**Kick-off: tracked sewer cleaning robot**

Municipal contractors still send people into wells, settling tanks and culverts to dig out sludge. We will build them a remotely driven tracked robot that breaks up the sludge and pumps it out while the crew stays above ground.

**Volume and cost.** 20 a year, at a build cost of no more than €25,000 each without the trailer.

**Access.** It is lowered level through a 1,500 x 750 mm opening by a hoist rated for 300 kg, then drives through culverts 750 mm wide and 700 mm high. It needs at least 12 m/min and must manage 1 in 6 ramps.

**Work**
- Clear sludge from within 10 mm of the floor up to banks 750 mm high.
- Push with 2 kN at the front edge, and carry 30 kg of wet grit there.
- Deal with packed sludge and rags.
- Deliver 40 m³/h to a point 12 m above the robot, passing 18 mm solids.
- Leave no more than 150 mm of liquid standing.
- Work under 3 m of water. The operator must see the work in the dark.

**Recovery.** A stuck robot is dragged out by a 20 mm sling with 10 kN, up to 30° off line.

**What it connects to.** Our existing trailer gives 22 kW of oil power at 160 bar and 24 V DC at 2 A, through a 50 m umbilical about 80 mm thick. Its slurry hose ends in a 3 inch cam coupling. The emergency stop is on the trailer.

**Site rules.** Crews ventilate and test for gas first. Water may be added to thin or flood the sludge.

**The shop.** We are a small stainless fabricator with our own machining. We have no foundry and no budget for patterns or moulds, and our lathe takes shafts only up to about half a metre long.

---

## Where the pump has to be

The delivery point is 12 m up. A pump on the trailer would have to suck that far, and the atmosphere only holds up about 10 m of water. So the pump goes down with the robot.

Reaching a bank 750 mm high means raising the front. I could fix the pump to the chassis and lift only the head, but then the 76 mm suction pipe needs a flexible length. A 46° swing at a 300 mm bend radius takes 240 mm of hose. That would stretch a 1,340 mm robot to 1,580 mm, past the opening, and give rags a place to lodge. Instead, barrel, pump, suction bend and head form one rigid cradle, hinged at the tail. It swings from level to 46°. I lay the parts out with it standing 10° up, so the joint reads -10 to +36°. The lip then travels from 6 mm to about 880 mm above the floor.

One cylinder under the barrel lifts it. At 140 bar its 40 mm bore gives 17.6 kN. The shortest lever, head down, is 97 mm, so with 10% losses it makes 1.5 kN·m. I estimate the need at 1.2 kN·m: about 150 kg at 0.6 m, plus 30 kg of grit at 1 m. A load-holding valve on each side of the piston is the brake, and also holds the chassis while the robot hangs by its cradle.

The cradle turns on two short 20 mm pins in separate forks. A single through-shaft would block the barrel's way out, since the barrel's underside lies only 5 mm above the pins' axis. With the forks apart, the 160 mm barrel slides out rearward to expose the pump motor.

## Pump

The 30 cm³ gear motor at 2,700 rpm takes 81 l/min and gives 60 N·m. A 150 mm impeller then has a tip speed of 21 m/s, and u²/2g gives about 23 m of head at most. The delivery point takes 12 m of that, and the hose takes its share.

A cast volute would be the usual casing, but patterns for twenty a year work against the cost aim. I turn a round casing from a sawn disc and set it 42 mm above the shaft, so the passage widens toward the outlet. Its 304 need not resist all the grit, because the open impeller and the wear plate beside it are hardened 420. Shims reset their 1 mm gap. The shaft has a face seal with an oil chamber behind it. The outlet is turned with the groove for the trailer's cam coupling.

The screen's openings are 21 x 24 mm and the gaps between the inlet bars 20 mm, so stones that get through fit the pump's 28 mm passage. The inlet's top is 108 mm above the floor with the head down, which sets how far it can draw down.

## Cutting without choking

Two augers carry sludge to five knives in front of the inlet. The knives rake the inlet bars, then shear rags against a comb with 0.25 mm a side. Knives, comb and lip are 450 HB wear steel, cut or milled and then ground or bevelled, and they come off for sharpening or replacement.

A motor in line with the rotor would add 140 mm to a 600 mm head, leaving 10 mm in a 750 mm culvert. So the 100 cm³ motor sits behind the head and drives through a 16B-1 chain in an oil bath. At the 215 N·m stall the 98 mm wheel puts 4.4 kN into a chain that breaks at 60 kN. The 25 mm journal sees 16T/πd³ = 70 MPa in torsion. The chain also pulls 42 mm outside the bearing's centre, which adds about 120 MPa in bending. Together that makes about 170 MPa. Bar of 420, tempered to 800 MPa, yields at about 600, so it takes a stall even with the stress doubled at keyway and bearing seat. Its fatigue life, as the bending turns with the shaft, has still to be worked out.

The rotor would be 573 mm long in one piece, too long for our lathe. The drive journal stays in one piece with the 36 mm hexagon, and the idle journal, which carries no torque, screws in. That leaves a 497 mm shaft.

A fixed screen would keep stones out but also stop soft lumps reaching the knives. I make it a jaw, opened 71° by a small cylinder. It is painted S355, slotted together and welded.

## Tracks and frame

Each belt has 36 pitches of 52.5 mm on a 13-tooth sprocket, driven directly by a 200 cm³ wheel motor. One turn moves 682 mm, so 21 rpm gives 14 m/min. At 380 N·m each track can pull 3.5 kN. Even ballasted to the hoist's 300 kg, the loaded robot weighs only about 3.2 kN, so grip gives out first.

The idler is sprung at 2.6 kN, and a tube inside the spring stops its recoil at 12 mm. Idlers and rollers run on 6004 bearings with outward-facing lip seals, and fresh grease from the axle flushes the lips.

Most of the structure is laser-cut 304 plate and sawn box tube, TIG-welded in jigs. Bores that must line up are reamed or bored after welding. This needs no dedicated tooling beyond jigs. Motors, cylinders, belts, chain, bearings, seals, pipe elbows, lamps and cameras are bought.

For recovery, a 15 mm plate eye stands on the rear beam between two gussets. At 30° off line the side pull is 5 kN, acting 58 mm beyond the gussets: 155 MPa in bending plus 12 in tension, against about 210 MPa for 304.

## Lines across a moving cradle

The track hoses go straight from the umbilical to their motors and cross no joint. Jaw, lift and cutter lines end at six unions in the tail ring, and the pump's three lines at long nipples through the tail cap. Every oil hose to the cradle, and the cable, sags in a loop of 540 to 610 mm, so lifting never pulls on a fitting. The sling ties the umbilical to the tow eye and takes its drag.

Two lamps and two cameras sit under the hood and plug into a sealed board box. The load is 25 W, about 1 A of the trailer's 2 A. Over 50 m of 1.5 mm² pair that loses about 1.2 V.

## Building and servicing it

The pump is built onto the cradle, which is then pinned to the rear beam. The track units bolt on from the sides. The finished head plugs onto the suction pipe through a lip ring with 3 mm of play a side, is shimmed, and takes four fitted bolts. Barrel and hoses come last. The casing opens on the robot, since none of its screws lies behind a rail. The comb swings out for grinding.

## Against the brief

Three things called for below, the ballast, the lift rod's collar and the gas monitor, aren't in the model that follows yet, and all hold up its release.

- **Opening and culvert:** met. Without umbilical and slurry hose it is 1,340 mm long with the jaw shut, 645 mm wide, 596 mm high with the head 10° up. The 1,500 x 750 mm opening leaves 160 mm at the tail for the 80 mm umbilical; the culvert is 750 mm wide and 700 mm high.
- **300 kg:** to be weighed. The budget is 250 kg; my tally of pieces is nearer 268 kg, before ballast.
- **Speed:** met, 14 m/min against 12.
- **1 in 6 ramp (9.5°):** missed for now. I estimate that with a full head, in the worst pose, it tips onto its lip at about 11° downhill. That leaves too little in hand, so the rear beam must carry ballast. Once the robot is weighed, three things have to be worked out: the ballast's mass within the hoist's 300 kg, its place, since the track motors fill the room behind the beam, and how far the lifting eyes shift with it. Steeper slopes need the head low or empty, and the sling.
- **Floor to 750 mm:** met for reach: the lip travels from 6 mm, where 10 is allowed, to about 880 mm.
- **2 kN push, 30 kg of grit:** the lift carries the grit by estimate. The push needs a grip of about 0.76 times the empty robot's weight before ballast, or 0.68 at the hoist's full 300 kg, which is to be tested on the floors it will meet. On wet concrete the push is missed: at 0.5, usual for rubber there, it is only 1.3 kN, or 1.5 kN at 300 kg, and the hoist rules out more ballast. Would the buyer accept that, with the knives loosening the sludge first?
- **Packed sludge and rags:** to be tested.
- **40 m³/h at 12 m:** to be tested. At full speed, 23 m of head at most leaves 11 m for the hose. But 22 kW at 160 bar is 82 l/min, and a cutter at full load leaves the pump 70 of it: 2,350 rpm, 17 m at most, and 5 m for the hose. The pump's curve and the hose's loss have to be worked out before release.
- **18 mm solids:** the openings allow it; to be tested past the turning knives.
- **150 mm left standing:** to be tested. The inlet lets it draw down to about 110 mm, as long as it gulps no air. But the pump does not prime itself and needs about 370 mm to start, so shallow sludge must be flooded first.
- **3 m of water:** to be tested, the rotor's lip seals above all.
- **Seeing in the dark:** lamps and cameras fitted; the view in murky water is to be tested.
- **10 kN recovery:** met, 166 MPa in the eye, and under 150 MPa in the rear beam with its ends taken as free, both against about 210.
- **Trailer power:** missed if pump and cutter are both at full load. At 140 bar they take 18.9 + 2.8 = 21.7 kW at the robot, and the losses in 50 m of hose bring that above the trailer's 22 kW. The pump then has to run slower.
- **€25,000:** not costed. The turned casing, laser-cut weldments and bought drives serve it, but parts and shop hours must be priced before release.

Other trade-offs: both idlers, all eight rollers and both rotor housings need greasing after every job. The screen is no finger guard, so the pack is locked off before anyone clears the head. A raised head still rests on oil, so a steel collar over the extended lift rod has to hold it up meanwhile. It is a U folded from 5 mm 304, 108 mm long, 26 mm wide and 40 mm deep inside; with the head right up, 111 mm of rod is bare. It slides on from the side, its legs above and below the rod, and an M8 bolt closes its mouth. It goes on with the pack stopped, while the load-holding valves keep the head up. Once all hands are clear, the pack is started, the head let down onto the collar, and the pack locked off. The lift's 1.2 kN·m at a lever of 129 mm puts 9.3 kN on it, and oil pushing down at 160 bar adds 12.3 kN: 144 MPa where the legs meet the rod's eye, against about 210 MPa for 304. The collar is kept on the trailer, so that nobody reaches under a raised head to fetch it. Nothing here is certified for explosive gas, so the site rules stand. But stirred sludge frees more gas after the crew's test, so a gas monitor sampling the air around the robot must cut its 24 V and oil at the alarm. That guard is still missing. A monitor on the trailer would draw through 50 m of tube, which at 4 mm bore holds 0.63 l, so at 0.5 l/min it would learn of the gas 75 s late. A faster way to sample has to be worked out, with an inlet that stays in the air when the robot dives, and the link to the trailer's emergency stop and 24 V.

design.py (build123d, millimetres) builds the pieces and their assembly, and ends with product, the parts list, where each made piece names the folder of its shop programs. Its other words: bodies: what moves as one, the first standing still; joins: how the copies of a body hold; joints: a tree, each at 0 in the pose drawn; stops: copies that meet at the end of a range; loops: pins that close a linkage; couples: gears, screws, belts and cables; rolls: how it runs on the floor; springs: their two ends; cables: drawn only; order: each copy with the way it comes from, and how far; show: about six seconds of the product at work; along: threaded on before the wire is fixed; digs: goes into the ground; yearly: how many are made in a year; spec: the ratings, loads, sizes and flows of such a product; drives: what moves each axis; tools: tool points with their payload; tolerances: datums, sizes and fits that matter, by piece. Part 1 of 5:

FILE: design.py
"""Tracked sewer cleaning robot: two hydraulic tracks, a lifting cradle with a slurry pump, and a cutting head behind a screen jaw.

x runs to the robot's left, y to its tail, z up. Side -1 is the right side, +1 the left.
Sizes of the cradle, pump and head are measured from the lift pivot, with the cradle level.
"""
import math
from functools import cache

from build123d import *


# ---------------------------------------------------------------- threads and small standard parts
PITCH = {3: 0.5, 4: 0.7, 5: 0.8, 6: 1, 8: 1.25, 10: 1.5, 12: 1.75, 16: 2}
CORE = {3: 2.5, 4: 3.3, 5: 4.2, 6: 5, 8: 6.8, 10: 8.5, 12: 10.2, 16: 14}
CLEAR = {3: 3.4, 4: 4.5, 5: 5.5, 6: 6.6, 8: 9, 10: 11, 12: 13.5}
SINK = 2.24  # head of an ISO 10642 screw, in diameters
EDGE = 0.5  # lead-in on turned edges
EDGE_BREAK = 0.3  # laser-cut edges that a hand meets are chamfered or tumbled by this much
PLAY = 0.04  # a pin is this much under its bore
PRESS = 0.02  # a bearing's or dowel's seat is this much under it (N7)
SHAFT_FIT = 0.012  # a turning shaft is this much over its bearings' bore (m5)
CIRCLIP = {12: (1, 11.5, 3.3, 1.7), 16: (1, 15.2, 3.7, 2.2), 20: (1.2, 19, 4, 2.6), 25: (1.2, 23.9, 4.4, 3)}  # DIN 471: thickness, groove, lug, width
PIN_END = 3.5  # a pin stands this far beyond its lugs
KEY = {20: (6, 6, 3.5, 2.8), 25: (8, 7, 4, 3.3), 32: (10, 8, 5, 3.3)}  # DIN 6885 by shaft: width, height, depth in shaft and hub
WHEEL_BEARING = (20, 42, 12)  # 6004-RS in stainless steel, sealed side out
SHAFT_BEARING = (25, 52, 15)  # 6205-2RS in stainless steel
LIP_SEAL, WHEEL_SEAL = (25, 40, 7), (30, 47, 7)
G14, G12, G34 = (13.2, 1.337), (20.96, 1.814), (26.44, 1.814)  # oil ports to ISO 228
STUD = (16, 1.5)  # hose stud, ISO 8434-1 light series
GREASE_THREAD, GREASE_TAP = (6, 1), 8  # grease nipples to DIN 71412
GREASE_WAY, GREASE_HOLE = 6, 3  # along an axle, and through its bolt and out of its side

# ---------------------------------------------------------------- tracks
SIDES = (-1, 1)
TRACK_X = 247
BELT_W, BELT_PITCH, BELT_LINKS, BELT_T = 130, 52.5, 36, 11
TREAD_H, TREAD_W, TREAD_SWEEP, TREAD_TAPER = 12, 20, 22, 16
LUG_W, LUG_H, LUG_BASE, LUG_TIP = 16, 14, 26, 14  # drive lugs inside the belt
TEETH, WHEEL_R = 13, 104
AXLE_Z = WHEEL_R + BELT_T + TREAD_H
WHEELBASE = (BELT_LINKS - TEETH) * BELT_PITCH / 2
SPROCKET_Y = 305
IDLER_Y = SPROCKET_Y - WHEELBASE
FRAME_GAP, INNER_T, OUTER_T = 84, 8, 6  # the two plates of a track frame
INNER_R, INNER_NOSE_Y = 84, IDLER_Y + 22  # the frame stays 20 mm inside the belt, and clear of it wherever the idler stands
INNER_X = TRACK_X - FRAME_GAP / 2 - INNER_T
OUTER_X = TRACK_X + FRAME_GAP / 2
OUTER_PLATE = [(-340, 98), (-140, 43), (130, 43), (340, 110), (340, 170), (140, 212), (-30, 212), (-340, 170)]
FRAME_WINDOW, SPANNER_WINDOW = (-30, 170, 60), (-60, 240, 60)  # in the inner and the outer plate: middle, length, height
COVER_R, COVER_T, COVER_GAP, SPACER_D = 102, 2, 22, 14  # the cover stands 5 mm outside the belt's edge
COVER_SCREWS = [(-318, 147), (318, 147), (35, 186), (130, 186), (35, 69)]
DISC_T, GEAR_T, HUB_PILOT, HUB_FLANGE, HUB_FLANGE_T, HUB_BOLT_R, HUB_BOLTS = 12, 20, 60, 100, 12, 42, 6
DISC_WINDOW, DISC_WINDOW_R, ROOT_RELIEF = 28, 82, 20  # the lugs push grit through the root of each tooth gap and out of a window in each disc
DISC_OUT = GEAR_T / 2 + DISC_T
HUB_FROM, HUB_TO = -DISC_OUT - HUB_FLANGE_T, 26
TRACK_SHAFT, TRACK_KEY, TRACK_TAP, TRACK_PILOT, TRACK_BOLT_R = 32, 50, 18, 80, 51.5  # wheel motor's face
TRACK_PORTS, TRACK_PORT_H = (24, 57), 52  # behind the flange and over the axis
TRACK_MOTOR = dict(flange=100, pilot=TRACK_PILOT, nose=12, bolt_r=TRACK_BOLT_R, shaft=TRACK_SHAFT, length=155, port_z=TRACK_PORTS, port_h=TRACK_PORT_H)
HUB_WASHER = (48, 5)
ROLLER_R, ROLLER_W, ROLLER_GROOVE, WHEEL_BORE, AXLE_COLLAR = 38, 75, (22, 16), 34, 25
ROLLERS = [(y, AXLE_Z - WHEEL_R + ROLLER_R) for y in (-115, -5, 105)] + [(-5, AXLE_Z + WHEEL_R - ROLLER_R)]
CAP_T, CAP_D, CAP_PRESS = (FRAME_GAP - ROLLER_W) / 2, 50, 0.04  # dirt caps
BEARING_SUNK = WHEEL_SEAL[2] + 0.5  # both lip seals of a wheel face the sludge, and fresh grease from its axle flushes them
AXLE_BOLT_L, AXLE_TAP, GREASE_HEAD = 25, 22, (17, 12)  # the bolt at the inner end carries a nipple: its head across flats and high
IDLER_W, IDLER_WASHER, IDLER_PLAY = 62, (40, 6), 0.25  # a washer behind the inner plate keeps the axle in its slot and takes the side load
IDLER_AXLE_L = FRAME_GAP + 2 * (INNER_T + IDLER_PLAY)
TAKE_UP, SLOT_W = (-15, 36), 20.5  # the idler's slots: forward as the belt wears, back to fit it
RECOIL, STOP_TUBE = 12, (21.3, 2)  # 24 mm of slack at most; the belt's lugs climb out at 44
FORK_T, FORK_REACH, FORK_SCREW = 6, 124, 11
FORK_GAP = IDLER_W + 2 * CAP_T
BLOCK_H, BLOCK_T, BLOCK_TAP = 45, 20, 16  # fork block and anchor
SPRING_WIRE, SPRING_D, SPRING_COILS, SPRING_FREE, SPRING_L = 9, 54, 10, 201, 165  # 2.6 kN of preload; a track at full grip puts 2.2 on its idler
SEAT_T, SEAT_PILOT, SEAT_SPIGOT = 5, (24, 6), 8  # the spring's seats
ROD_D, ROD_L, ROD_THREAD, ROD_CHAMFER, NUT_H, THIN_NUT_H = 16, 330, 150, 1.5, 14.8, 8  # its nuts back off 80 mm, which frees the belt
ANCHOR_Y = 137
SPRING_END = ANCHOR_Y - BLOCK_T / 2 - SEAT_T
SPRING_Y = SPRING_END - SPRING_L
STOP_L = SPRING_L - 2 * SEAT_SPIGOT - RECOIL

# ---------------------------------------------------------------- chassis
BEAM, BEAM_WALL, BOX_R = 50, 4, 8
BEAMS = [(-185, 95), (197, 122)]  # front and rear
FOOT, FOOT_T, FOOT_BOLT, VENT, DOWEL = 96, 8, 36, 10, (10, 16)
FOOT_BOLTS = [(a * FOOT_BOLT, b * FOOT_BOLT) for a in SIDES for b in SIDES]
FOOT_DOWELS = [(0, s * FOOT_BOLT) for s in SIDES]  # in the rear feet they carry the lift's moment; reamed through foot and inner plate, bolted together
FOOT_SCALLOP = 13  # the reamer passes it on its way to the ram lugs
PIVOT, LIFT = (240, 208), 10
LIFT_RANGE = (-10, 36)  # from end to end of the cylinder's stroke
PIVOT_D, PIVOT_BUSH = 20, (20, 23, 21.5, 30)
LUG_T, PIVOT_LUG_R, PIVOT_LUG_X = 10, 24, (93, 127)  # a fork on each side; the barrel slides out between them
LUG_STRAP, LUG_FIT, LUG_CORNER = 10, 0.5, 6  # each lug straddles the beam: the strap over its front, the gap that the weld closes, and the corner inside
RAM_LUG_R, RAM_LUG_REACH, RAM_LUG_GAP = 22, 30, 26
LIFT_RAM = dict(bore=40, rod=25, stroke=100, closed=282, tube=50, pin=20, eye=40, eye_w=25, neck=24, base=18, piston=32, gland=65,
                ports=(118, 166), port_at=(62, 12), valve=(80, 44))  # its barrel rides on the cradle; ports: along it, out to the right, and under it
LIFT_BASE = (BEAMS[1][0] - BEAM / 2 - RAM_LUG_REACH, BEAMS[1][1])
TOW_EYE, TOW_R, TOW_HOLE, TOW_T = (385, BEAMS[1][1]), 35, 36, 15
TOW_GUSSET, TOW_GUSSET_T = [(50, 185), (50, 222), (13, 345)], 6  # on the beam's top and bottom walls, for a pull off line

# ---------------------------------------------------------------- cradle; stations run forward from the pivot
AXIS_Z = 85
RAIL, RAIL_WALL, RAIL_X, RAIL_END = 40, 5, 110, 515
CLIP_AT, CLIP_TURNS = (378, 432), ((180, 0), (90, 270))  # P-clips keep the hoses off the belts: the lift's across the right rail, the jaw's along the left
CLIP_W, CLIP_T, CLIP_LINER, CLIP_REACH = 12, 0.8, 1.5, 16  # band, rubber, and from the hose to the screw
ARM_FROM, ARM_TO, ARM_BOLTS, SLEEVE_D, WELD_CHAMFER = 475, 761, (696, 745), 20, 1.5
FITTED_BOLT, SHIM_T, SHIM_R = (13, 47.5, 70), 2, 15  # DIN 609 M12: shank, its length, whole length; the shims are picked to suit the head
KNEE, KNEE_T = [(-465, 12), (-510, 12), (-545, -28), (-545, -52), (-490, -52), (-465, -12)], 6
RING_AT, RING_T, RING_R, RING_FOOT = 45, 10, 142, (268, -26, 40)  # the foot's width, bottom and top
EAR_T, EAR_R, EAR_X = 20, 22, 105
UNION_R, UNION_FIRST, UNION_STEP = 118, 150, -22  # 45 mm apart, for a spanner on each side
RING_PORTS = [(UNION_R * math.cos(math.radians(a)), UNION_R * math.sin(math.radians(a))) for a in range(UNION_FIRST, UNION_FIRST + 7 * UNION_STEP, UNION_STEP)]
UNIONS, CABLE_PORT = RING_PORTS[:-1], RING_PORTS[-1]  # in pairs: jaw, lift, cutter
LASHING_R, LASHING_HOLE = 127, 10  # the slurry hose is lashed to the ring, on each side of the top union
FEED_THROUGH_L = 20
BARREL_D, BARREL_WALL = 160, 3
TAIL_CAP_R, TAIL_CAP_T, TAIL_BOLT_R, TAIL_DRAIN = 96, 2, 88, 12  # the barrel floods, and drains at its tail
HOSE_GROMMET, DRAIN_GROMMET = (40, 30, 48, 2.2), (25, 18, 31, 2)  # they grip and steady the long nipples: hole, bore, flange and its thickness
SADDLE_AT, SADDLE_T, SADDLE_BOTTOM, SADDLE_CLAW = 409, 15, -80, (32, 12)
LIFT_PIN = (RAM_LUG_REACH - SADDLE_AT, -52)
HOIST_EYE, HOIST_R, HOIST_HOLE, HOIST_FOOT, HOIST_X = (-452, 110), 26, 25, (-500, -430), 112  # on each rail, over the robot's centre of mass

# ---------------------------------------------------------------- pump
SAE_A = (82.55, 106.4)  # SAE A two-bolt flange: pilot and bolt spacing
ADAPTER_L, SPOOL_D, SPOOL_WAIST, SPOOL_FLANGE, SPOOL_PILOT, SPOOL_BOLT_R = 104, 136, 100, 20, 70, 58
BACK_BOLT_R, BACK_TAP = 50, 10.5  # blind, and inside the back plate's O-ring
PUMP_MOTOR_AT, PUMP_MOTOR_L = SADDLE_AT - ADAPTER_L, 134
PUMP_PORTS, PUMP_DRAIN, NIPPLE_AT = [(-32, 0), (32, 0)], (0, 30), RING_AT - 8  # long nipples bring the ports out through the tail cap
SPOOL_AT = SADDLE_AT + SADDLE_T
BACK_AT, BACK_T = 525, 12
CASING_AT = BACK_AT + BACK_T
CASING_R, CASING_BORE_R, CASING_DEPTH, CASING_RIM, CASING_L, CASING_FLAT_R = 164, 145, 45, 50, 60, 110
CASING_OFFSET = 42  # the casing stands over the shaft, so that its passage widens to the outlet
CASING_BOLT_R, CASING_BOLTS, CASING_TAP = 157.5, 12, 15
CASING_SEAL, BACK_SEAL, SPOOL_SEAL, MOTOR_SEAL, CARRIER_SEAL, SLEEVE_SEAL = (295, 3), (115, 3), (64, 3), (82, 2), (80, 2), (25, 2)  # O-rings
GROOVE_W, GROOVE_DEPTH = 4, 2.3  # for a 3 mm cord
THIN_GROOVE_W, THIN_GROOVE_DEPTH = 3, 1.5  # for a 2 mm cord
OUTLET_AT, OUTLET_L, OUTLET_D, OUTLET_RISE = (22, 100), 105, 84, 8  # it rises by this angle, so that its coupler passes over the saddle and its hose over the tail ring
CAM_NOSE, CAM_NOSE_L, CAM_GROOVE = 91.5, 50, (24, 10, 4.5)  # 3 inch cam coupling, EN 14420-7: groove's place, radius and depth
PIPE_D, PIPE_WALL, ELBOW_R = 76, 3, 95
PIPE_BORE = PIPE_D - 2 * PIPE_WALL
NECK_L, NECK_D, NECK_BOSS, NECK_SPIGOT = 65, 96, (120, 14), 96
EYE_BORE, EYE_FLARE = 90, 30  # the neck widens to the impeller's eye: 28 mm pass between hub and wear plate
CLAMP_HOLE_R, CLAMP_HOLE = 54.5, 5  # the casing is screwed down through these to bore its inlet; the neck's boss covers them
FLANGE_D, FLANGE_T, FLANGE_BOLT_R, FLANGE_BOLTS = 156, 10, 62.5, 6
GASKET_T, GASKET_GAP = 2.5, 2  # free and tightened
FLANGE_AT = CASING_AT + CASING_L + NECK_L
ELBOW_AT = FLANGE_AT + 2 * FLANGE_T + GASKET_GAP
RISER_AT, RISER_TOP = ELBOW_AT + ELBOW_R, AXIS_Z - ELBOW_R
SPIGOT_L, SOCKET_D, SOCKET_L, SOCKET_DEPTH, RISER_L = 21, 100, 24, 19, 30
RISER_PLAY, RISER_SEAL = 3, (92, 8)  # a lip ring takes up the spread between cradle and head: its outside and width
WEAR_R, WEAR_T, WEAR_SHIM_T, WEAR_BOLT_R, WEAR_TAP = 96, 5, 1, 86, 8  # its screws lie outside the vanes; more shims reset the gap
IMPELLER_R, IMPELLER_L, SHROUD, IMPELLER_HUB, IMPELLER_EYE = 75, 38, (2, 8), (36, 29), 76  # 1 mm off the wear plate, 28 off the casing's wall
VANES, VANE_T, VANE_ROOT, VANE_FOOT, VANE = 3, 8, 8, 2, [(15, 0), (46, -45), (82, -88)]  # radius and angle along a vane
IMPELLER_WASHER = (30, 4)
SHAFT_END, SHAFT_END_L, SHAFT_COLLAR, PUMP_KEY = 20, 28, 31, 25
SHAFT_AT, BEARINGS_AT, LIP_AT, SEAT_AT, SEAT_L = 365, (412, 462), 478, 504.5, 7.5
CHAMBER_AT, CHAMBER_D, CARRIER_D, CARRIER_PLAY, CARRIER_T, CARRIER_BOSS = 487, 80, 84, 0.1, 8, (52, 502)  # 100 ml of oil behind the face seal; the boss: across, and its station
OIL_AT, OIL_PLUG, OIL_TURNS = 497, (8, 1), (135, 270)  # the filler, which is the level too, and the drain
COUPLING_D, COUPLING_HUB, COUPLING_GAP, SPIDER_T, SPIDER_PIP = 55, 30, 18, 14, 1.6  # jaw coupling, size 24: soft pips keep the hubs apart

# ---------------------------------------------------------------- head; points are (y, z) in the cradle
HEAD_HALF, CHEEK_T, SHELL_T, FLOOR_T = 300, 6, 6, 6
INSIDE = (-243, HEAD_HALF - CHEEK_T)  # between the cheeks
ROOF_Z, ROOF_FRONT, BOTTOM_Z, BACK_Y = 12, -988, -192, -RISER_AT - ELBOW_R
FLOOR_Y = (-1082, -868)
SCREEN_TOP, SCREEN_SLOPE = (-1007, ROOF_Z), 60
INLET_Z = RISER_TOP - RISER_L - ELBOW_R
CASE_T, CASE_PLATE_T, BEND_R = 2, 3, 2
CASE_X = INSIDE[0] - CHEEK_T
RIM_X = CASE_X - GASKET_GAP - CASE_PLATE_T
CASE_W = HEAD_HALF - CASE_PLATE_T + RIM_X
CASE = [(-1005, 11), (-957, 11), (-930, 55), (-848, 55), (-752, -7), (-747, -56), (-845, -191), (-1084, -191)]  # middle of the chain case's wall
CASE_RIM = [(-1000, 38), (-940, 92), (-854, 92), (-732, 14), (-724, -61), (-819, BOTTOM_Z)]
CASE_SCREWS = [(-972, 35), (-930, 74), (-880, 74), (-825, 57), (-782, 29), (-740, 0), (-750, -82), (-808, -162)]
CASE_STAY, CASE_TOE, TOE_TAP = (-975, -34), (-1105, -197), 9
CASE_FRONT, CASE_LAND, CASE_LOBE = 37, 8, 13  # the front, behind the screen's face; the rim, inside the front and the bottom
CASE_POSTS, POST_L, POST_TAP = [(-896, -173), (-1030, -173)], 18, 11  # screws from inside the head draw the case's foot onto its gasket
CASE_PLUGS = [(-840, -120), (-860, -172)]  # oil level and drain
FAR_CHEEK_TOP, FAR_CHEEK_BACK = 17, -865
HEAD_EAR = [(-660, -14), (-768, -14), (-768, -60), (-795, -92), (BACK_Y, -92), (BACK_Y, -180), (-840, -180), (-672, -88)]
LIP_Y, LIP_T, LIP_HALF = (-1128, -1040), 10, HEAD_HALF - CASE_PLATE_T
LIP_PITCH, LIP_NOTCH, LIP_BEVEL, LIP_LAND = 60, (30, 14, 16), 40, 2  # notch: mouth, root, depth
LIP_SCREWS = [(x, -1060) for x in range(-225, 276, 100)]
ROTOR, ROTOR_R, ROTOR_ROOT = (-955, -110), 68, 34
ROTOR_HEX, HEX_PLAY, CORE_D, CORE_BORE, CORE_HEX = 36, 0.2, 48, 41.7, 60  # knives and augers are driven by the shaft's flats; spacers ride on its corners
STUB_HEX, STUB_SPIGOT, STUB_THREAD, STUB_RELIEF = (30, 24), (22, 24), (16, 20), (13.5, 4)  # the idle journal, which carries no torque, is screwed in, so that the shaft fits the lathe
END_WASHER, END_TAP = (32, 6), 22  # a screw at each end of the shaft clamps all that sits on it
ROTOR_X = sum(INSIDE) / 2
KNIVES, KNIFE_PITCH, KNIFE_T, KNIFE_TURN = 5, 28, 9.5, 60  # in front of the inlet
KNIFE_X = [(k - (KNIVES - 1) / 2) * KNIFE_PITCH for k in range(KNIVES)]
FLIGHT_D, FLIGHT_T, FLIGHT_PITCH, FLIGHT_X = 130, 6, 100, 86  # augers bring the sludge in from the right and the left
FLIGHT_TURNS = (0.9, 1.4)
COMB_W, COMB_T, COMB_SLOT, COMB_RISE = 160, 39.5, 10, 20  # 0.25 mm on each side of a knife; its underside points at the rotor's axis, at this angle
COMB_GAP, COMB_SHIM_T, COMB_PLAY, COMB_TAP = 0.5, 2, 3, 18  # shims set its gap to the spacers, and slots in the wall let it line up with the knives
COMB_SCREW_X, COMB_SCREW_Z, COMB_WASHER = 70, (-76, -57), (16, 1.6, 8.4)
INLET_BARS, INLET_BAR_T, INLET_BAR_REACH, INLET_RELIEF = [x + KNIFE_PITCH / 2 for x in KNIFE_X[:-1]], 8, 38, 12  # a grate with 20 mm gaps, which the knives rake
HOUSING_D, HOUSING_PILOT, HOUSING_NOSE, HOUSING_L, THROAT_D = 70, 64, 8, 50, 44  # welded into the cheeks, then bored in line
BEARING_IN, SEALS_IN, LANTERN_W = 17, 21, 5  # inward from the cheek; grease enters between the two seals
LANTERN, LANTERN_GROOVE = (46.8, 39), (44, 2.5)
SLEEVE_LAND, SLEEVE_FLANGE = 27, (43, 10)  # the flange runs in the housing's throat and keeps rags from the seals
JOURNAL_FILLET, SLEEVE_CHAMFER = 2.5, 3  # the drive's journal blends into the hexagon, and the sleeve's bore clears the blend
GREASE_TURN = 140  # the nipples look out of the head's mouth
BEARING_CAP_T, CAP_BOLT_R, END_FLOAT = 3, 47, 3  # the idle bearing slides so far each way, which takes up the spread of the welded cheeks
CHAIN_PITCH, CHAIN_LINKS, CHAIN_TEETH, CHAIN_X = 25.4, 24, 12, -276  # 16B-1 in an oil bath: 4.4 kN at stall, 60 kN to break
CHAIN_C, CHAIN_SLOPE = (CHAIN_LINKS - CHAIN_TEETH) / 2 * CHAIN_PITCH, 26
CHAIN_WHEEL = dict(t=16.2, pcd=98.14, od=109, hub=61, l=34, roller=15.88)
CHAIN_LINK = dict(inner=17.02, outer=25.45, plates=(4.15, 3.1), high=21, pin=8.28, wide=36.1)  # ISO 606
CHAIN_SLOTS, MOTOR_GASKET_T = (-1, 4), 0.5  # the motor slides back to take up 2.6 % of wear
CUTTER_MOTOR = (ROTOR[0] + CHAIN_C * math.cos(math.radians(CHAIN_SLOPE)), ROTOR[1] + CHAIN_C * math.sin(math.radians(CHAIN_SLOPE)))
CUTTER_PILOT, CUTTER_BOLT_R, CUTTER_PORTS, CUTTER_PORT_H, CUTTER_KEY = 44.4, 41.3, (70, 105), 45, 32  # four-bolt orbital motor
CUTTER = dict(flange=90, pilot=CUTTER_PILOT, nose=4, bolt_r=CUTTER_BOLT_R, shaft=SHAFT_BEARING[0], length=140, port_z=CUTTER_PORTS, port_h=CUTTER_PORT_H)
HUB_X = CHAIN_X + CHAIN_WHEEL["l"] - CHAIN_WHEEL["t"] / 2

# ---------------------------------------------------------------- screen jaw
JAW_DEPTH, JAW_TOP, JAW_HALF = 28, 7, 292
JAW_RANGE = (0, 71)  # from the lip to the end of the cylinder's stroke
RIB_T, RIB_X = 6, [-289, -190, -90, 0, 90, 190, 289]
BAR_T, BARS, SLOT_PLAY = 4, (78, 170), 0.2  # down the screen's face
TOP_BAR_T, TOP_SCREWS = 10, [k * 139 for k in range(-2, 3)]
TOP_BAR = JAW_TOP + TOP_BAR_T / 2
MESH_T, MESH_L, MESH_OPENING, MESH_ROWS = 2, 209, (21, 24), (32, 62, 106, 142, 193)
HINGE, HINGE_D, HINGE_R, HINGE_BUSH, HINGE_LUG_T, HINGE_FOOT = (-1012, 24), 12, 17, (12, 14, 9, 20), 8, 28
HINGE_X, HINGE_TUBE = RIB_X[5], (26.9, 3.2)  # the torque tube round the hinge rod
LEVER_LUG_T, LEVER_LUG_FOOT, GUSSET, GUSSET_T = 20, 80, (90, 60), 8
LEVER_L, LEVER_LEAN, LEVER_R, LEVER_GAP = 48, 20, 16, 21
LEVER_PIN = (HINGE[0] - LEVER_L * math.sin(math.radians(LEVER_LEAN)), HINGE[1] + LEVER_L * math.cos(math.radians(LEVER_LEAN)))
JAW_RAM = dict(bore=32, rod=20, stroke=60, closed=205, tube=42, pin=16, eye=32, eye_w=20, neck=20, base=14, piston=26, gland=53,
               ports=(38, 120), port_at=(31, 0), valve=None)
JAW_BASE, JAW_RAM_X = (-773, 17), RIB_X[4] + (RIB_T + LEVER_GAP) / 2

# ---------------------------------------------------------------- hood, lamps, cameras and electronics
HOOD_T, HOOD_Z, HOOD_TOP, HOOD_SIDE, HOOD_FOOT, HOOD_Y = 2, 118, 198, 226, 242, (-1060, -912)
HOOD_SHOULDER = HOOD_Z - (HOOD_SIDE - HOOD_TOP)
HOOD_HALF = [(HOOD_TOP - 0.5, HOOD_Z - HOOD_T / 2), (HOOD_SIDE - HOOD_T / 2, HOOD_SHOULDER - 0.5), (HOOD_SIDE - HOOD_T / 2, ROOF_Z + HOOD_T / 2), (HOOD_FOOT, ROOF_Z + HOOD_T / 2)]
HOOD_RAKE = [(HOOD_Y[0], HOOD_SHOULDER - 4), (ROOF_FRONT - 10, ROOF_Z + 10)]  # the sides' front edge
HOOD_SCREWS = [(s * 235, y) for s in SIDES for y in (-972, -926)]
EYE_Y, EYE_SCREW, CAMERA_X, LAMP_X, EYE_DROP, EYE_D, EYE_L = -1003, 20, 62, 166, 27, 42, 76
BOX_AT, BOX_SIZE, BOX_WALL, BOX_FLOOR, BOX_EAR, BOX_EAR_T = (-60, -916), (130, 80, 36), 9, 6, 14, 5
BOX_SCREWS = [(s * (BOX_SIZE[0] + BOX_EAR) / 2, 0) for s in SIDES]
LID_T, LID_TAP, LID_CORD, LID_LAND = 4, 9, 2, 1.2
LID_SCREWS = [(a * (BOX_SIZE[0] / 2 - 6), b * (BOX_SIZE[1] / 2 - 6)) for a in SIDES for b in SIDES]
SOCKET_Z, BOX_CORNER, BOX_ROOM_R = 22, 6, 9
BOX_SOCKETS = [((s * BOX_SIZE[0] / 2, y), (s, 0)) for s in SIDES for y in (-13, 13)] + [((9, BOX_SIZE[1] / 2), (0, 1))]  # camera and lamp on each side, and the supply
PANEL_THREAD, PLUG_THREAD, PLUG_D, PLUG_SEAT, PLUG_BEND, PLUG_ARM = (16, 1.5), (12, 1), 19, 4, 17.5, 29  # M12 connectors to IEC 61076-2-101
BOARD, BOARD_T, BOSS_D, BOSS_H, BOSS_TAP = (84, 56), 1.6, 8, 5, 6
BOARD_PLUGS, PLUG_H = [(s * (BOARD[0] / 2 - 5), y) for s in SIDES for y in (-11, 11)] + [(9, BOARD[1] / 2 - 11)], 7  # one behind each socket
BOARD_HOLES = [(a * (BOARD[0] / 2 - 12), b * (BOARD[1] / 2 - 4.5)) for a in SIDES for b in SIDES]

# ---------------------------------------------------------------- hose fittings
UNION_HEX, STUD_L, NUT_SEAT = 8, 12, 2  # a swivel nut stops this far from the hexagon
BULKHEAD_L = RING_T + THIN_NUT_H + STUD_L
HOSE_END_L, ELBOW_DROPS, ELBOW_REACH, BANJO_H, BANJO_REACH = 50, (30, 62), 58, 10, 48
PUMP_END, DRAIN_END = (G34, 32, 70), (G14, 19, 50)  # thread, hexagon and length
ELBOW_TURNS = (135, 160, 45, 20, 177, 192)  # right track, left track, cutter; the low elbow sits on the port next to the belt
RING_ELBOWS = (270, 252)  # the way that the elbows of the jaw's hoses point
BANJO_TURNS = (159, 149, 158, 146)  # lift cylinder, jaw cylinder
PLUG_TURNS = (0, 0, -15, -15, 90)
BUNDLE_AT, BUNDLE_TURN, BUNDLE_DROP, BUNDLE_D = (90, 770, 140), 22, 8, 80  # where the hoses enter the umbilical, which trails to the right and down
HOSE_D, PUMP_HOSE_D, DRAIN_HOSE_D = 16, 27, 16  # compact hose to SAE 100R17, 210 bar: DN10 bends to R65, DN19 to R125; the drain is DN10, which spares the motor's shaft seal
HOSE_WRAP, BUNDLE_WRAP, WRAP_SHORT = (4, 20), (7, 30), 25  # the ridge of the spiral wrap, and its pitch; it stops short of fittings and clips
HOSE, WRAP, RIDGE, CABLE, SLING = "#4a4c50 rubber", "#3c3c40 plastic", "#6c6e74 plastic", "black rubber", "#4fc46a plastic"


# ================================================================ helpers
UP, DOWN = (Align.CENTER, Align.CENTER, Align.MIN), (Align.CENTER, Align.CENTER, Align.MAX)


def polar(r, angle, centre=(0, 0)):
    return centre[0] + r * math.cos(math.radians(angle)), centre[1] + r * math.sin(math.radians(angle))


def bolt_circle(r, count, start=0, centre=(0, 0)):
    return [polar(r, start + 360 * k / count, centre) for k in range(count)]


def on_screen(down, deep):
    """The point (y, z) that lies so far down the screen's face and so deep behind it."""
    return polar(deep, SCREEN_SLOPE - 90, polar(-down, SCREEN_SLOPE, SCREEN_TOP))


def screen_at(z, deep):
    """The point at height z, so deep behind the screen's face."""
    return on_screen((on_screen(0, deep)[1] - z) / math.sin(math.radians(SCREEN_SLOPE)), deep)


def section(*steps, edge=EDGE):
    """Half section (radius, z) of a turned piece; its square outer corners get a lead-in."""
    with BuildSketch(Plane.XZ) as half:
        Polygon(*steps, align=None)
        corners = []
        for a, b, c in zip(steps[-1:] + steps[:-1], steps, steps[1:] + steps[:1]):
            before, after = Vector(b) - Vector(a), Vector(c) - Vector(b)
            if b[0] > 0 and before.cross(after).Z > 0 and abs(before.dot(after)) < 1e-6 and min(before.length, after.length) > 2.5 * edge:
                corners.append(half.vertices().sort_by_distance(b)[0])
        if edge and corners:
            chamfer(corners, edge)
    return half.sketch


def lug(centre, r, *feet):
    """A round end about centre, joined by its tangents to the feet, which run anticlockwise."""
    def touch(foot, way):
        reach = Vector(foot) - Vector(centre)
        return polar(r, math.degrees(math.atan2(reach.Y, reach.X) + way * math.acos(r / reach.length)), centre)
    first, last = touch(feet[0], -1), touch(feet[-1], 1)
    with BuildSketch() as outline:
        Polygon(centre, first, *feet, last, align=None)
        with Locations(centre):
            Circle(r)
    return outline.sketch


def holes(points, d):
    """Round holes in the sketch that is being drawn."""
    with Locations(*points):
        Circle(d / 2, mode=Mode.SUBTRACT)


def bores(points, d):
    """Holes along z through the part that is being built."""
    with Locations(*points):
        Hole(d / 2)


def blind_taps(places, d, depth):
    """Tapped holes below the places; the core hole runs three pitches deeper."""
    with Locations(*places):
        Cylinder(d / 2, depth, align=DOWN, mode=Mode.SUBTRACT)
        Cylinder(CORE[d] / 2, depth + 3 * PITCH[d], align=DOWN, mode=Mode.SUBTRACT)


def countersinks(points, d, top):
    """Seats for ISO 10642 screws."""
    bores(points, CLEAR[d])
    with Locations(*[(x, y, top) for x, y in points]):
        Cone(CLEAR[d] / 2, SINK * d / 2, (SINK * d - CLEAR[d]) / 2, align=DOWN, mode=Mode.SUBTRACT)


def groove(inner_r, outer_r, z, width):
    revolve(section((inner_r, z), (outer_r, z), (outer_r, z + width), (inner_r, z + width), edge=0), Axis.Z, mode=Mode.SUBTRACT)


def hex_prism(across, z, height):
    with BuildPart() as p:
        with BuildSketch(Plane.XY.offset(z)):
            RegularPolygon(across / 2, 6, major_radius=False)
        extrude(amount=height)
    return p.part


def key_outline(d, length):
    with BuildSketch() as outline:
        SlotOverall(length, KEY[d][0])
    return outline.sketch


def key_place(d, z):
    """Where a key lies on the +x side of a shaft along z."""
    return Pos(d / 2 - KEY[d][2], 0, z) * Rot(0, 90, 0)


def key_seat(d, z, length):
    """DIN 6885 seat."""
    extrude(key_place(d, z) * key_outline(d, length), KEY[d][1], mode=Mode.SUBTRACT)


def keyway(d):
    """DIN 6885 keyway through a hub, on its +x side."""
    Box(d / 2 + KEY[d][3], KEY[d][0], 400, align=(Align.MIN, Align.CENTER, Align.CENTER), mode=Mode.SUBTRACT)


def facing(point, way):
    """The place at point whose z axis points that way."""
    return Plane(origin=point, z_dir=way).location


def radial(r, angle, z):
    """The place on a round face about the z axis; its own z points outward."""
    return facing((*polar(r, angle), z), (*polar(1, angle), 0))


def washer(d, t, hole):
    with BuildPart() as p:
        with BuildSketch():
            Circle(d / 2)
            Circle(hole / 2, mode=Mode.SUBTRACT)
        extrude(amount=t)
    return p.part


def sleeve(d, length, bore):
    with BuildPart() as p:
        revolve(section((bore / 2, 0), (d / 2, 0), (d / 2, length), (bore / 2, length)), Axis.Z)
    return p.part


def pin(d, span):
    """A pin about z = 0 with a circlip groove just outside each end of span."""
    r, half, (t, root, *_) = (d - PLAY) / 2, span / 2 + PIN_END, CIRCLIP[d]
    with BuildPart() as p:
        revolve(section((0, -half), (r, -half), (r, half), (0, half)), Axis.Z)
        for z in (span / 2, -span / 2 - t - 0.1):
            groove(root / 2, d, z, t + 0.1)
    return p.part


def box_tube(size, wall):
    with BuildSketch() as tube:
        RectangleRounded(size, size, BOX_R)
        RectangleRounded(size - 2 * wall, size - 2 * wall, BOX_R - wall, mode=Mode.SUBTRACT)
    return tube.sketch


def folded(points, t, r):
    """The edge of a sheet whose middle runs through the points, with inner bend radius r."""
    with BuildSketch() as strip:
        with BuildLine():
            FilletPolyline(*points, radius=r + t / 2)
        trace(line_width=t)
    return strip.sketch


# ================================================================ track units
MOTOR_BOLTS = bolt_circle(TRACK_BOLT_R, 4, 45)
HUB_HOLES = bolt_circle(HUB_BOLT_R, HUB_BOLTS)
ANCHOR_BOLTS = [(ANCHOR_Y, AXLE_Z + s * FORK_SCREW) for s in SIDES]
CHASSIS_BOLTS = [(y + a, z + b) for y, z in BEAMS for a, b in FOOT_BOLTS]
CHASSIS_DOWELS = [(BEAMS[1][0] + a, BEAMS[1][1] + b) for a, b in FOOT_DOWELS]
FORK_BOLTS = [(FORK_REACH, s * FORK_SCREW) for s in SIDES]
FIRST_GAP = 90


def frame_openings(window):
    """What both plates of a track frame have: axle holes, the idler's slot and a window."""
    holes(ROLLERS, CLEAR[10])
    holes(ANCHOR_BOLTS, CLEAR[8])
    with Locations((IDLER_Y + sum(TAKE_UP) / 2, AXLE_Z)):
        SlotOverall(TAKE_UP[1] - TAKE_UP[0] + SLOT_W, SLOT_W, mode=Mode.SUBTRACT)
    with Locations((window[0], AXLE_Z)):
        SlotOverall(*window[1:], mode=Mode.SUBTRACT)


def make_inner_plate():
    with BuildPart() as p:
        with BuildSketch():
            with Locations(((SPROCKET_Y + INNER_NOSE_Y) / 2, AXLE_Z)):
                SlotCenterToCenter(SPROCKET_Y - INNER_NOSE_Y, 2 * INNER_R)
            frame_openings(FRAME_WINDOW)
            holes([(SPROCKET_Y, AXLE_Z)], TRACK_PILOT + 0.3)
            holes([(SPROCKET_Y + a, AXLE_Z + b) for a, b in MOTOR_BOLTS], CLEAR[10])
            holes(CHASSIS_BOLTS, 8)
            holes(CHASSIS_DOWELS, DOWEL[0] + PRESS)
        extrude(amount=INNER_T)
    return p.part


def make_outer_plate():
    with BuildPart() as p:
        with BuildSketch() as outline:
            Polygon(*OUTER_PLATE, align=None)
            fillet(outline.vertices(), 15)
            frame_openings(SPANNER_WINDOW)
            holes(COVER_SCREWS, 6)
        extrude(amount=OUTER_T)
    return p.part


def make_track_cover():
    with BuildPart() as p:
        with BuildSketch():
            with Locations((SPROCKET_Y - WHEELBASE / 2, AXLE_Z)):
                SlotCenterToCenter(WHEELBASE, 2 * COVER_R)
            holes(COVER_SCREWS, CLEAR[6])
        extrude(amount=COVER_T)
    return p.part


def make_cover_spacer():
    return sleeve(SPACER_D, COVER_GAP, CLEAR[6])


def make_wheel_disc():
    with BuildPart() as p:
        with BuildSketch():
            Circle(WHEEL_R)
            holes([(0, 0)], HUB_PILOT + 0.3)
            holes(HUB_HOLES, CLEAR[8])
            holes(bolt_circle(DISC_WINDOW_R, TEETH, FIRST_GAP), DISC_WINDOW)
        extrude(amount=DISC_T)
    return p.part


def make_sprocket_gear():
    root = WHEEL_R - LUG_H - 2
    with BuildSketch() as pocket:  # takes a drive lug
        Polygon((root, -LUG_TIP / 2 - 1), (WHEEL_R + 2, -LUG_BASE / 2 - 3), (WHEEL_R + 2, LUG_BASE / 2 + 3), (root, LUG_TIP / 2 + 1), align=None)
        with Locations((DISC_WINDOW_R + 1, 0)):
            Circle(ROOT_RELIEF / 2)
        fillet([v for v in pocket.vertices() if root < v.X < WHEEL_R - 5 and abs(v.Y) > 1], 3)
    with BuildPart() as p:
        with BuildSketch() as outline:
            Circle(WHEEL_R)
            with PolarLocations(0, TEETH, FIRST_GAP):
                add(pocket.sketch, mode=Mode.SUBTRACT)
            fillet([v for v in outline.vertices() if math.hypot(v.X, v.Y) > WHEEL_R - 2], 3)
            holes([(0, 0)], HUB_PILOT + 0.3)
            holes(HUB_HOLES, CLEAR[8])
        extrude(amount=GEAR_T)
    return p.part


def make_sprocket_hub():
    bore, pilot, flange = TRACK_SHAFT / 2, HUB_PILOT / 2, HUB_FLANGE / 2
    with BuildPart() as p:
        revolve(section((bore, HUB_FROM), (flange, HUB_FROM), (flange, -DISC_OUT), (pilot, -DISC_OUT), (pilot, HUB_TO), (bore, HUB_TO)), Axis.Z)
        keyway(TRACK_SHAFT)
        bores(HUB_HOLES, 8)
    return p.part


def make_hub_washer():
    return washer(*HUB_WASHER, CLEAR[8])


def wheel_bore(width):
    """The inside of a wheel, from its top to its bottom: at each end the seats of a lip seal and of a 6004 bearing."""
    seal, seat, half = WHEEL_SEAL[1] / 2, (WHEEL_BEARING[1] - PRESS) / 2, width / 2
    step, shoulder = half - WHEEL_SEAL[2], half - BEARING_SUNK - WHEEL_BEARING[2]
    top = [(seal, half), (seal, step), (seat, step), (seat, shoulder), (WHEEL_BORE / 2, shoulder)]
    return top + [(r, -z) for r, z in top[::-1]]


def make_idler_hub():
    pilot, flange, half, web = HUB_PILOT / 2, HUB_FLANGE / 2, IDLER_W / 2, GEAR_T / 2
    with BuildPart() as p:
        revolve(section((pilot, -half), (pilot, -web), (flange, -web), (flange, web), (pilot, web), (pilot, half), *wheel_bore(IDLER_W)), Axis.Z)
        bores(HUB_HOLES, 8)
    return p.part


def make_roller():
    with BuildPart() as p:
        revolve(section((ROLLER_R, -ROLLER_W / 2), (ROLLER_R, ROLLER_W / 2), *wheel_bore(ROLLER_W)), Axis.Z)
        groove(ROLLER_R - ROLLER_GROOVE[1], ROLLER_R + 1, -ROLLER_GROOVE[0] / 2, ROLLER_GROOVE[0])  # the belt's lugs pass here
    return p.part


def axle_section(length, width):
    r, collar, half, shoulder = WHEEL_BEARING[0] / 2, AXLE_COLLAR / 2, length / 2, width / 2 - BEARING_SUNK - WHEEL_BEARING[2]
    return section((0, -half), (r, -half), (r, -shoulder), (collar, -shoulder), (collar, shoulder), (r, shoulder), (r, half), (0, half))


def grease_ways(start, end):
    """Along an axle, and out between its bearings."""
    with Locations((0, 0, start)):
        Cylinder(GREASE_WAY / 2, end - start, align=UP, mode=Mode.SUBTRACT)
    with Locations(radial(0, 0, 0)):
        Hole(GREASE_HOLE / 2)


def make_roller_axle():
    with BuildPart() as p:
        revolve(axle_section(FRAME_GAP, ROLLER_W), Axis.Z)
        blind_taps([facing((0, 0, s * FRAME_GAP / 2), (0, 0, s)) for s in SIDES], 10, AXLE_TAP)
        grease_ways(-FRAME_GAP / 2, FRAME_GAP / 2)
    return p.part


def make_idler_axle():
    """Its inner end lies at -z."""
    with BuildPart() as p:
        revolve(axle_section(IDLER_AXLE_L, IDLER_W), Axis.Z)
        blind_taps([facing((0, 0, -IDLER_AXLE_L / 2), (0, 0, -1))], 10, AXLE_TAP)
        grease_ways(-IDLER_AXLE_L / 2, GREASE_HOLE)
    return p.part


def make_idler_washer():
    return washer(*IDLER_WASHER, CLEAR[10])


def make_grease_bolt():
    across, high = GREASE_HEAD
    with BuildPart() as p:
        add(hex_prism(across, 0, high))
        revolve(section((0, -AXLE_BOLT_L), (10 / 2, -AXLE_BOLT_L), (10 / 2, 0), (0, 0), edge=0), Axis.Z)
        chamfer(p.edges().group_by(Axis.Z)[0], 2 * EDGE)
        blind_taps([(0, 0, high)], GREASE_THREAD[0], GREASE_TAP)
        Hole(GREASE_HOLE / 2)
    return p.part


def make_dirt_cap(stock=0):
    """Hardened to 50 HRC; z = 0 is the wheel's face. The seal runs on its ground sleeve, and its boss bears on the inner ring only.

    stock: what is left on a side for grinding the sleeve and the bore.
    """
    bore, boss, land = (WHEEL_BEARING[0] - CAP_PRESS) / 2 - stock, AXLE_COLLAR / 2 + 0.5, WHEEL_SEAL[0] / 2 + stock
    with BuildPart() as p:
        revolve(section((bore, -BEARING_SUNK), (boss, -BEARING_SUNK), (land, 1 - BEARING_SUNK), (land, 1), (CAP_D / 2, 1), (CAP_D / 2, CAP_T), (bore, CAP_T)), Axis.Z)
        fillet(p.edges().sort_by_distance((0, land, 1))[0], EDGE)
    return p.part


def make_fork_leg():
    end = FORK_REACH + BLOCK_T / 2 + 2
    with BuildPart() as p:
        with BuildSketch():
            add(lug((0, 0), BLOCK_H / 2, (end, -BLOCK_H / 2), (end, BLOCK_H / 2)))
            holes([(0, 0)], WHEEL_BEARING[0] + 0.03)
        extrude(amount=FORK_T)
        countersinks(FORK_BOLTS, 6, FORK_T)
    return p.part


def block_ends(length):
    return [facing((s * length / 2, v * FORK_SCREW, 0), (s, 0, 0)) for s in SIDES for v in SIDES]


def make_fork_block():
    with BuildPart() as p:
        Box(FORK_GAP, BLOCK_H, BLOCK_T)
        Hole(ROD_D / 2)
        blind_taps(block_ends(FORK_GAP), 6, BLOCK_TAP - 3)
    return p.part


def make_anchor():
    with BuildPart() as p:
        Box(FRAME_GAP, BLOCK_H, BLOCK_T)
        Hole(SEAT_PILOT[0] / 2)
        blind_taps(block_ends(FRAME_GAP), 8, BLOCK_TAP)
    return p.part


def make_tension_rod():
    """Threaded from z = 0; the plain shank slides in the rear seat."""
    with BuildPart() as p:
        Cylinder(ROD_D / 2, ROD_L, align=UP)
        chamfer(p.edges().filter_by(GeomType.CIRCLE), ROD_CHAMFER)
    return p.part


def make_spring_seat():
    """The spring bears on z = 0."""
    bore, pilot, flange, spigot, back = ROD_D / 2 + 0.25, SEAT_PILOT[0] / 2 - 0.1, SPRING_D / 2, SPRING_D / 2 - SPRING_WIRE - 0.5, -SEAT_T - SEAT_PILOT[1]
    with BuildPart() as p:
        revolve(section((bore, back), (pilot, back), (pilot, -SEAT_T), (flange, -SEAT_T), (flange, 0), (spigot, 0), (spigot, SEAT_SPIGOT), (bore, SEAT_SPIGOT)), Axis.Z)
    return p.part


def make_recoil_spring():
    return washer(SPRING_D, SPRING_L, SPRING_D - 2 * SPRING_WIRE)


def make_stop_tube():
    """It stands on the rear seat, inside the spring, and ends the idler's recoil."""
    return washer(STOP_TUBE[0], STOP_L, STOP_TUBE[0] - 2 * STOP_TUBE[1])


# ================================================================ chassis
BEAM_L = 2 * (INNER_X - FOOT_T)


def make_cross_beam():
    with BuildPart() as p:
        extrude(box_tube(BEAM, BEAM_WALL), BEAM_L / 2, both=True)
    return p.part


def make_beam_foot():
    with BuildPart() as p:
        with BuildSketch():
            RectangleRounded(FOOT, FOOT, 10)
            holes(FOOT_BOLTS, CLEAR[8])
            holes(FOOT_DOWELS, DOWEL[0] - PRESS)
            holes([(0, 0)], VENT)
            holes([(s * (BEAM / 2 + RAM_LUG_REACH), 0) for s in SIDES], 2 * FOOT_SCALLOP)
        extrude(amount=FOOT_T)
    return p.part


def make_pivot_lug():
    y, z = BEAMS[1]
    front, back, top, foot = y - BEAM / 2 - LUG_FIT, y + BEAM / 2, z + BEAM / 2, z - BEAM / 2 + BOX_R
    throat, knee = (y - 1, top + LUG_STRAP), (front - LUG_STRAP, top + LUG_STRAP)
    with BuildPart() as p:
        with BuildSketch() as outline:
            add(lug(PIVOT, PIVOT_LUG_R, throat, knee, (knee[0], foot), (front, foot), (front, top), (back, top), (back, foot), (back + 12, foot)))
            fillet([outline.vertices().sort_by_distance(at)[0] for at in (throat, knee)], BOX_R + LUG_STRAP)
            fillet(outline.vertices().sort_by_distance((front, top))[0], LUG_CORNER)
            holes([PIVOT], PIVOT_D)
        extrude(amount=LUG_T)
    return p.part


def make_ram_lug():
    with BuildPart() as p:
        with BuildSketch():
            add(lug((0, 0), RAM_LUG_R, (RAM_LUG_REACH, -RAM_LUG_R), (RAM_LUG_REACH, RAM_LUG_R)))
            holes([(0, 0)], LIFT_RAM["pin"])
        extrude(amount=LUG_T)
    return p.part


def make_tow_eye():
    with BuildPart() as p:
        with BuildSketch():
            with Locations(TOW_EYE):
                Rectangle(TOW_EYE[0] - BEAMS[1][0] - BEAM / 2, BEAM, align=(Align.MAX, Align.CENTER))
                Circle(TOW_R)
            holes([TOW_EYE], TOW_HOLE)
        extrude(amount=TOW_T)
    return p.part


def make_tow_gusset():
    with BuildPart() as p:
        with BuildSketch() as outline:
            Polygon(*TOW_GUSSET, *[(-x, y) for x, y in TOW_GUSSET[::-1]], align=None)
            fillet(outline.vertices(), 6)
        extrude(amount=TOW_GUSSET_T)
    return p.part


PIVOT_X, PIVOT_SPAN = (sum(PIVOT_LUG_X) + LUG_T) / 2, PIVOT_LUG_X[1] - PIVOT_LUG_X[0] + LUG_T

LIFT_SPAN, LEVER_SPAN = RAM_LUG_GAP + 2 * LUG_T, LEVER_GAP + 2 * RIB_T


def make_pivot_shaft():
    return pin(PIVOT_D, PIVOT_SPAN)


def make_lift_pin():
    return pin(LIFT_RAM["pin"], LIFT_SPAN)


# ================================================================ cradle
RAIL_L, SLEEVE_BORE = RAIL_END - RING_AT - RING_T, FITTED_BOLT[0] + 0.02
TAIL_BOLTS = bolt_circle(TAIL_BOLT_R, 6)
SPOOL_BOLTS = bolt_circle(SPOOL_BOLT_R, 4, 45)
CLIP_TAPS = [(RAIL / 2, 0, at - RING_AT - RING_T) for at in CLIP_AT]
LASHINGS = [polar(LASHING_R, UNION_FIRST + k * UNION_STEP) for k in (2.5, 3.5)]


def make_rail():
    with BuildPart() as p:
        extrude(box_tube(RAIL, RAIL_WALL), RAIL_L)
        with Locations(*[facing(at, (1, 0, 0)) for at in CLIP_TAPS]):
            Cylinder(5 / 2, RAIL_WALL, align=DOWN, mode=Mode.SUBTRACT)
    return p.part


def make_arm():
    with BuildPart() as p:
        extrude(box_tube(RAIL, RAIL_WALL), ARM_TO - ARM_FROM)
        with Locations(*[facing((0, 0, at - ARM_FROM), (1, 0, 0)) for at in ARM_BOLTS]):
            Hole(SLEEVE_D / 2)
    return p.part


def make_arm_sleeve():
    """Its welds fill the chamfers and are dressed flush."""
    r, bore, c = SLEEVE_D / 2 - 0.05, SLEEVE_BORE / 2, WELD_CHAMFER
    with BuildPart() as p:
        revolve(section((bore, 0), (r - c, 0), (r, c), (r, RAIL - c), (r - c, RAIL), (bore, RAIL)), Axis.Z)
    return p.part


def make_knee_plate():
    with BuildPart() as p:
        with BuildSketch() as outline:
            Polygon(*KNEE, align=None)
            fillet(outline.vertices(), 5)
        extrude(amount=KNEE_T)
    return p.part


def make_lifting_eye():
    with BuildPart() as p:
        with BuildSketch():
            add(lug(HOIST_EYE, HOIST_R, *[(y, RAIL / 2) for y in HOIST_FOOT]))
            holes([HOIST_EYE], HOIST_HOLE)
        extrude(amount=LUG_T)
    return p.part


def make_tail_ring():
    width, bottom, top = RING_FOOT
    with BuildPart() as p:
        with BuildSketch() as outline:
            Circle(RING_R)
            with Locations((0, bottom - AXIS_Z)):
                Rectangle(2 * RING_R, RING_R, align=(Align.CENTER, Align.MAX), mode=Mode.SUBTRACT)
                Rectangle(width, top - bottom, align=(Align.CENTER, Align.MIN))
            fillet(outline.vertices().group_by(Axis.Y)[0], 5)
            holes([(0, 0)], BARREL_D + 1)
            holes(TAIL_BOLTS, 6)
            holes(UNIONS, STUD[0] + 0.5)
            holes([CABLE_PORT], PANEL_THREAD[0])
            holes(LASHINGS, LASHING_HOLE)
        extrude(amount=RING_T)
    return p.part


def make_pivot_ear():
    with BuildPart() as p:
        with BuildSketch():
            add(lug((0, 0), EAR_R, (-RING_AT, EAR_R), (-RING_AT, -EAR_R)))
            holes([(0, 0)], PIVOT_BUSH[1])
        extrude(amount=EAR_T)
    return p.part


def make_saddle():
    """Its claws take each rail from above and below."""
    inside, top, under = RAIL_X - RAIL / 2, RAIL / 2, -RAIL / 2 - 0.3
    tip, thick = inside + SADDLE_CLAW[0], SADDLE_CLAW[1]
    half = [(35, SADDLE_BOTTOM), (tip, -top - thick), (tip, under), (inside, under), (inside, top), (tip, top), (tip, top + thick), (inside, AXIS_Z)]
    with BuildPart() as p:
        with BuildSketch():
            Polygon(*[(x, z - AXIS_Z) for x, z in half], *[(-x, z - AXIS_Z) for x, z in half[::-1]], align=None)
            Circle(inside)
            holes([(0, 0)], SPOOL_PILOT + 0.4)
            holes(SPOOL_BOLTS, CLEAR[8])
        extrude(amount=SADDLE_T)
    return p.part


def make_barrel():
    return washer(BARREL_D, SADDLE_AT - RING_AT, BARREL_D - 2 * BARREL_WALL)


def make_tail_cap():
    with BuildPart() as p:
        with BuildSketch():
            Circle(TAIL_CAP_R)
            holes(TAIL_BOLTS, CLEAR[6])
            holes(PUMP_PORTS, HOSE_GROMMET[0])
            holes([PUMP_DRAIN], DRAIN_GROMMET[0])
            holes([(0, BARREL_WALL + (TAIL_DRAIN - BARREL_D) / 2)], TAIL_DRAIN)
        extrude(amount=TAIL_CAP_T)
    return p.part


# ================================================================ pump
SHAFT_IN_CASING = (0, -CASING_OFFSET)
CASING_HOLES = bolt_circle(CASING_BOLT_R, CASING_BOLTS)  # none lies behind a rail, so the casing opens on the robot
BACK_TAPS, BACK_BOLTS = bolt_circle(BACK_BOLT_R, 4, 45), bolt_circle(BACK_BOLT_R, 4, 45, SHAFT_IN_CASING)
WEAR_BOLTS = bolt_circle(WEAR_BOLT_R, 3, 90)
CLAMP_HOLES = bolt_circle(CLAMP_HOLE_R, 3, 90, SHAFT_IN_CASING)
FLANGE_HOLES = bolt_circle(FLANGE_BOLT_R, FLANGE_BOLTS)
SAE_BOLTS = [(0, s * SAE_A[1] / 2) for s in SIDES]
SPOOL_FROM, SPOOL_GROOVE, MOTOR_GROOVE = SADDLE_AT - 12, SADDLE_AT - 8, 1.5
BORE_CLIP = (2, 55, 2.15)  # DIN 472 for 52: thickness, groove, width
CASING_GROOVE_R, BACK_GROOVE_R = sum(CASING_SEAL) / 2, sum(BACK_SEAL) / 2
SAE_TAP = 18
CARRIER_AT, CARRIER_GROOVE = BACK_AT - CARRIER_T, BACK_AT - (CARRIER_T + THIN_GROOVE_W) / 2


def make_motor_adapter():
    body, rim, bore, pilot = SPOOL_D / 2, BARREL_D / 2 - BARREL_WALL - 0.3, SPOOL_PILOT / 2, SAE_A[0] / 2 + 0.025
    with BuildPart() as p:  # the rim centres the barrel
        revolve(section((pilot, 0), (body, 0), (body, ADAPTER_L - 8), (rim, ADAPTER_L - 8), (rim, ADAPTER_L), (bore, ADAPTER_L), (bore, 8), (pilot, 8)), Axis.Z)
        groove(pilot - 1, SAE_A[0] / 2 + THIN_GROOVE_DEPTH, MOTOR_GROOVE, THIN_GROOVE_W)
        bores(SPOOL_BOLTS, CLEAR[8])
        blind_taps([facing((x, y, 0), (0, 0, -1)) for x, y in SAE_BOLTS], 10, SAE_TAP)
    return p.part


def spool_blank():
    """The spool as turned: bearings, lip seal and oil chamber; z is the station."""
    pilot, body, seat, seal = (SPOOL_PILOT - PLAY) / 2, SPOOL_D / 2, SHAFT_BEARING[1] / 2, LIP_SEAL[1] / 2
    mouth, room, shoulder, oil = CARRIER_D / 2, CHAMBER_D / 2, BEARINGS_AT[1] + SHAFT_BEARING[2], LIP_AT + LIP_SEAL[2]
    with BuildPart() as p:
        revolve(section((seat, SPOOL_FROM), (pilot, SPOOL_FROM), (pilot, SPOOL_AT), (body, SPOOL_AT), (body, BACK_AT), (mouth, BACK_AT), (mouth, CARRIER_AT), (room, CARRIER_AT),
                        (room, CHAMBER_AT), (seal - 4, CHAMBER_AT), (seal - 4, oil), (seal, oil), (seal, shoulder), (seat, shoulder)), Axis.Z)
        groove(SPOOL_WAIST / 2, body + 1, SPOOL_AT + SPOOL_FLANGE, BACK_AT - SPOOL_AT - 2 * SPOOL_FLANGE)
        groove(SPOOL_PILOT / 2 - GROOVE_DEPTH, pilot + 1, SPOOL_GROOVE, GROOVE_W)
        groove(seat - 1, BORE_CLIP[1] / 2, BEARINGS_AT[0] - BORE_CLIP[2], BORE_CLIP[2])
    return p.part


def make_bearing_spool():
    with BuildPart() as p:
        add(spool_blank())
        groove(BACK_GROOVE_R - GROOVE_W / 2, BACK_GROOVE_R + GROOVE_W / 2, BACK_AT - GROOVE_DEPTH, GROOVE_DEPTH)
        with Locations(*[(x, y, SPOOL_AT) for x, y in SPOOL_BOLTS]):
            Cylinder(8 / 2, SPOOL_FLANGE, align=UP, mode=Mode.SUBTRACT)
        blind_taps([(x, y, BACK_AT) for x, y in BACK_TAPS], 8, BACK_TAP)
        with Locations(*[radial(SPOOL_WAIST / 2, turn, OIL_AT) for turn in OIL_TURNS]):
            Cylinder(OIL_PLUG[0] / 2, (SPOOL_WAIST - CHAMBER_D) / 2 + 1, align=DOWN, mode=Mode.SUBTRACT)
    return p.part


def make_seal_carrier():
    """It shuts the oil chamber, holds the face seal's seat and centres the back plate, which clamps it in the spool."""
    flange, nose, seal, (boss, start), wet = (CARRIER_D - CARRIER_PLAY) / 2, SPOOL_PILOT / 2 - 0.1, LIP_SEAL[1] / 2, CARRIER_BOSS, SEAT_AT + SEAT_L
    with BuildPart() as p:
        revolve(section((seal - 4, start), (boss / 2, start), (boss / 2, CARRIER_AT), (flange, CARRIER_AT), (flange, BACK_AT), (nose, BACK_AT), (nose, CASING_AT),
                        (seal + 3, CASING_AT), (seal + 3, wet), (seal, wet), (seal, SEAT_AT), (seal - 4, SEAT_AT)), Axis.Z)
        groove(CARRIER_D / 2 - THIN_GROOVE_DEPTH, flange + 1, CARRIER_GROOVE, THIN_GROOVE_W)
    return p.part


SHAFT_TO = CASING_AT + SHAFT_END_L
SHAFT_KEYS = (SHAFT_AT + COUPLING_HUB / 2, CASING_AT + SHAFT_END_L / 2)
SHAFT_TAP = 15
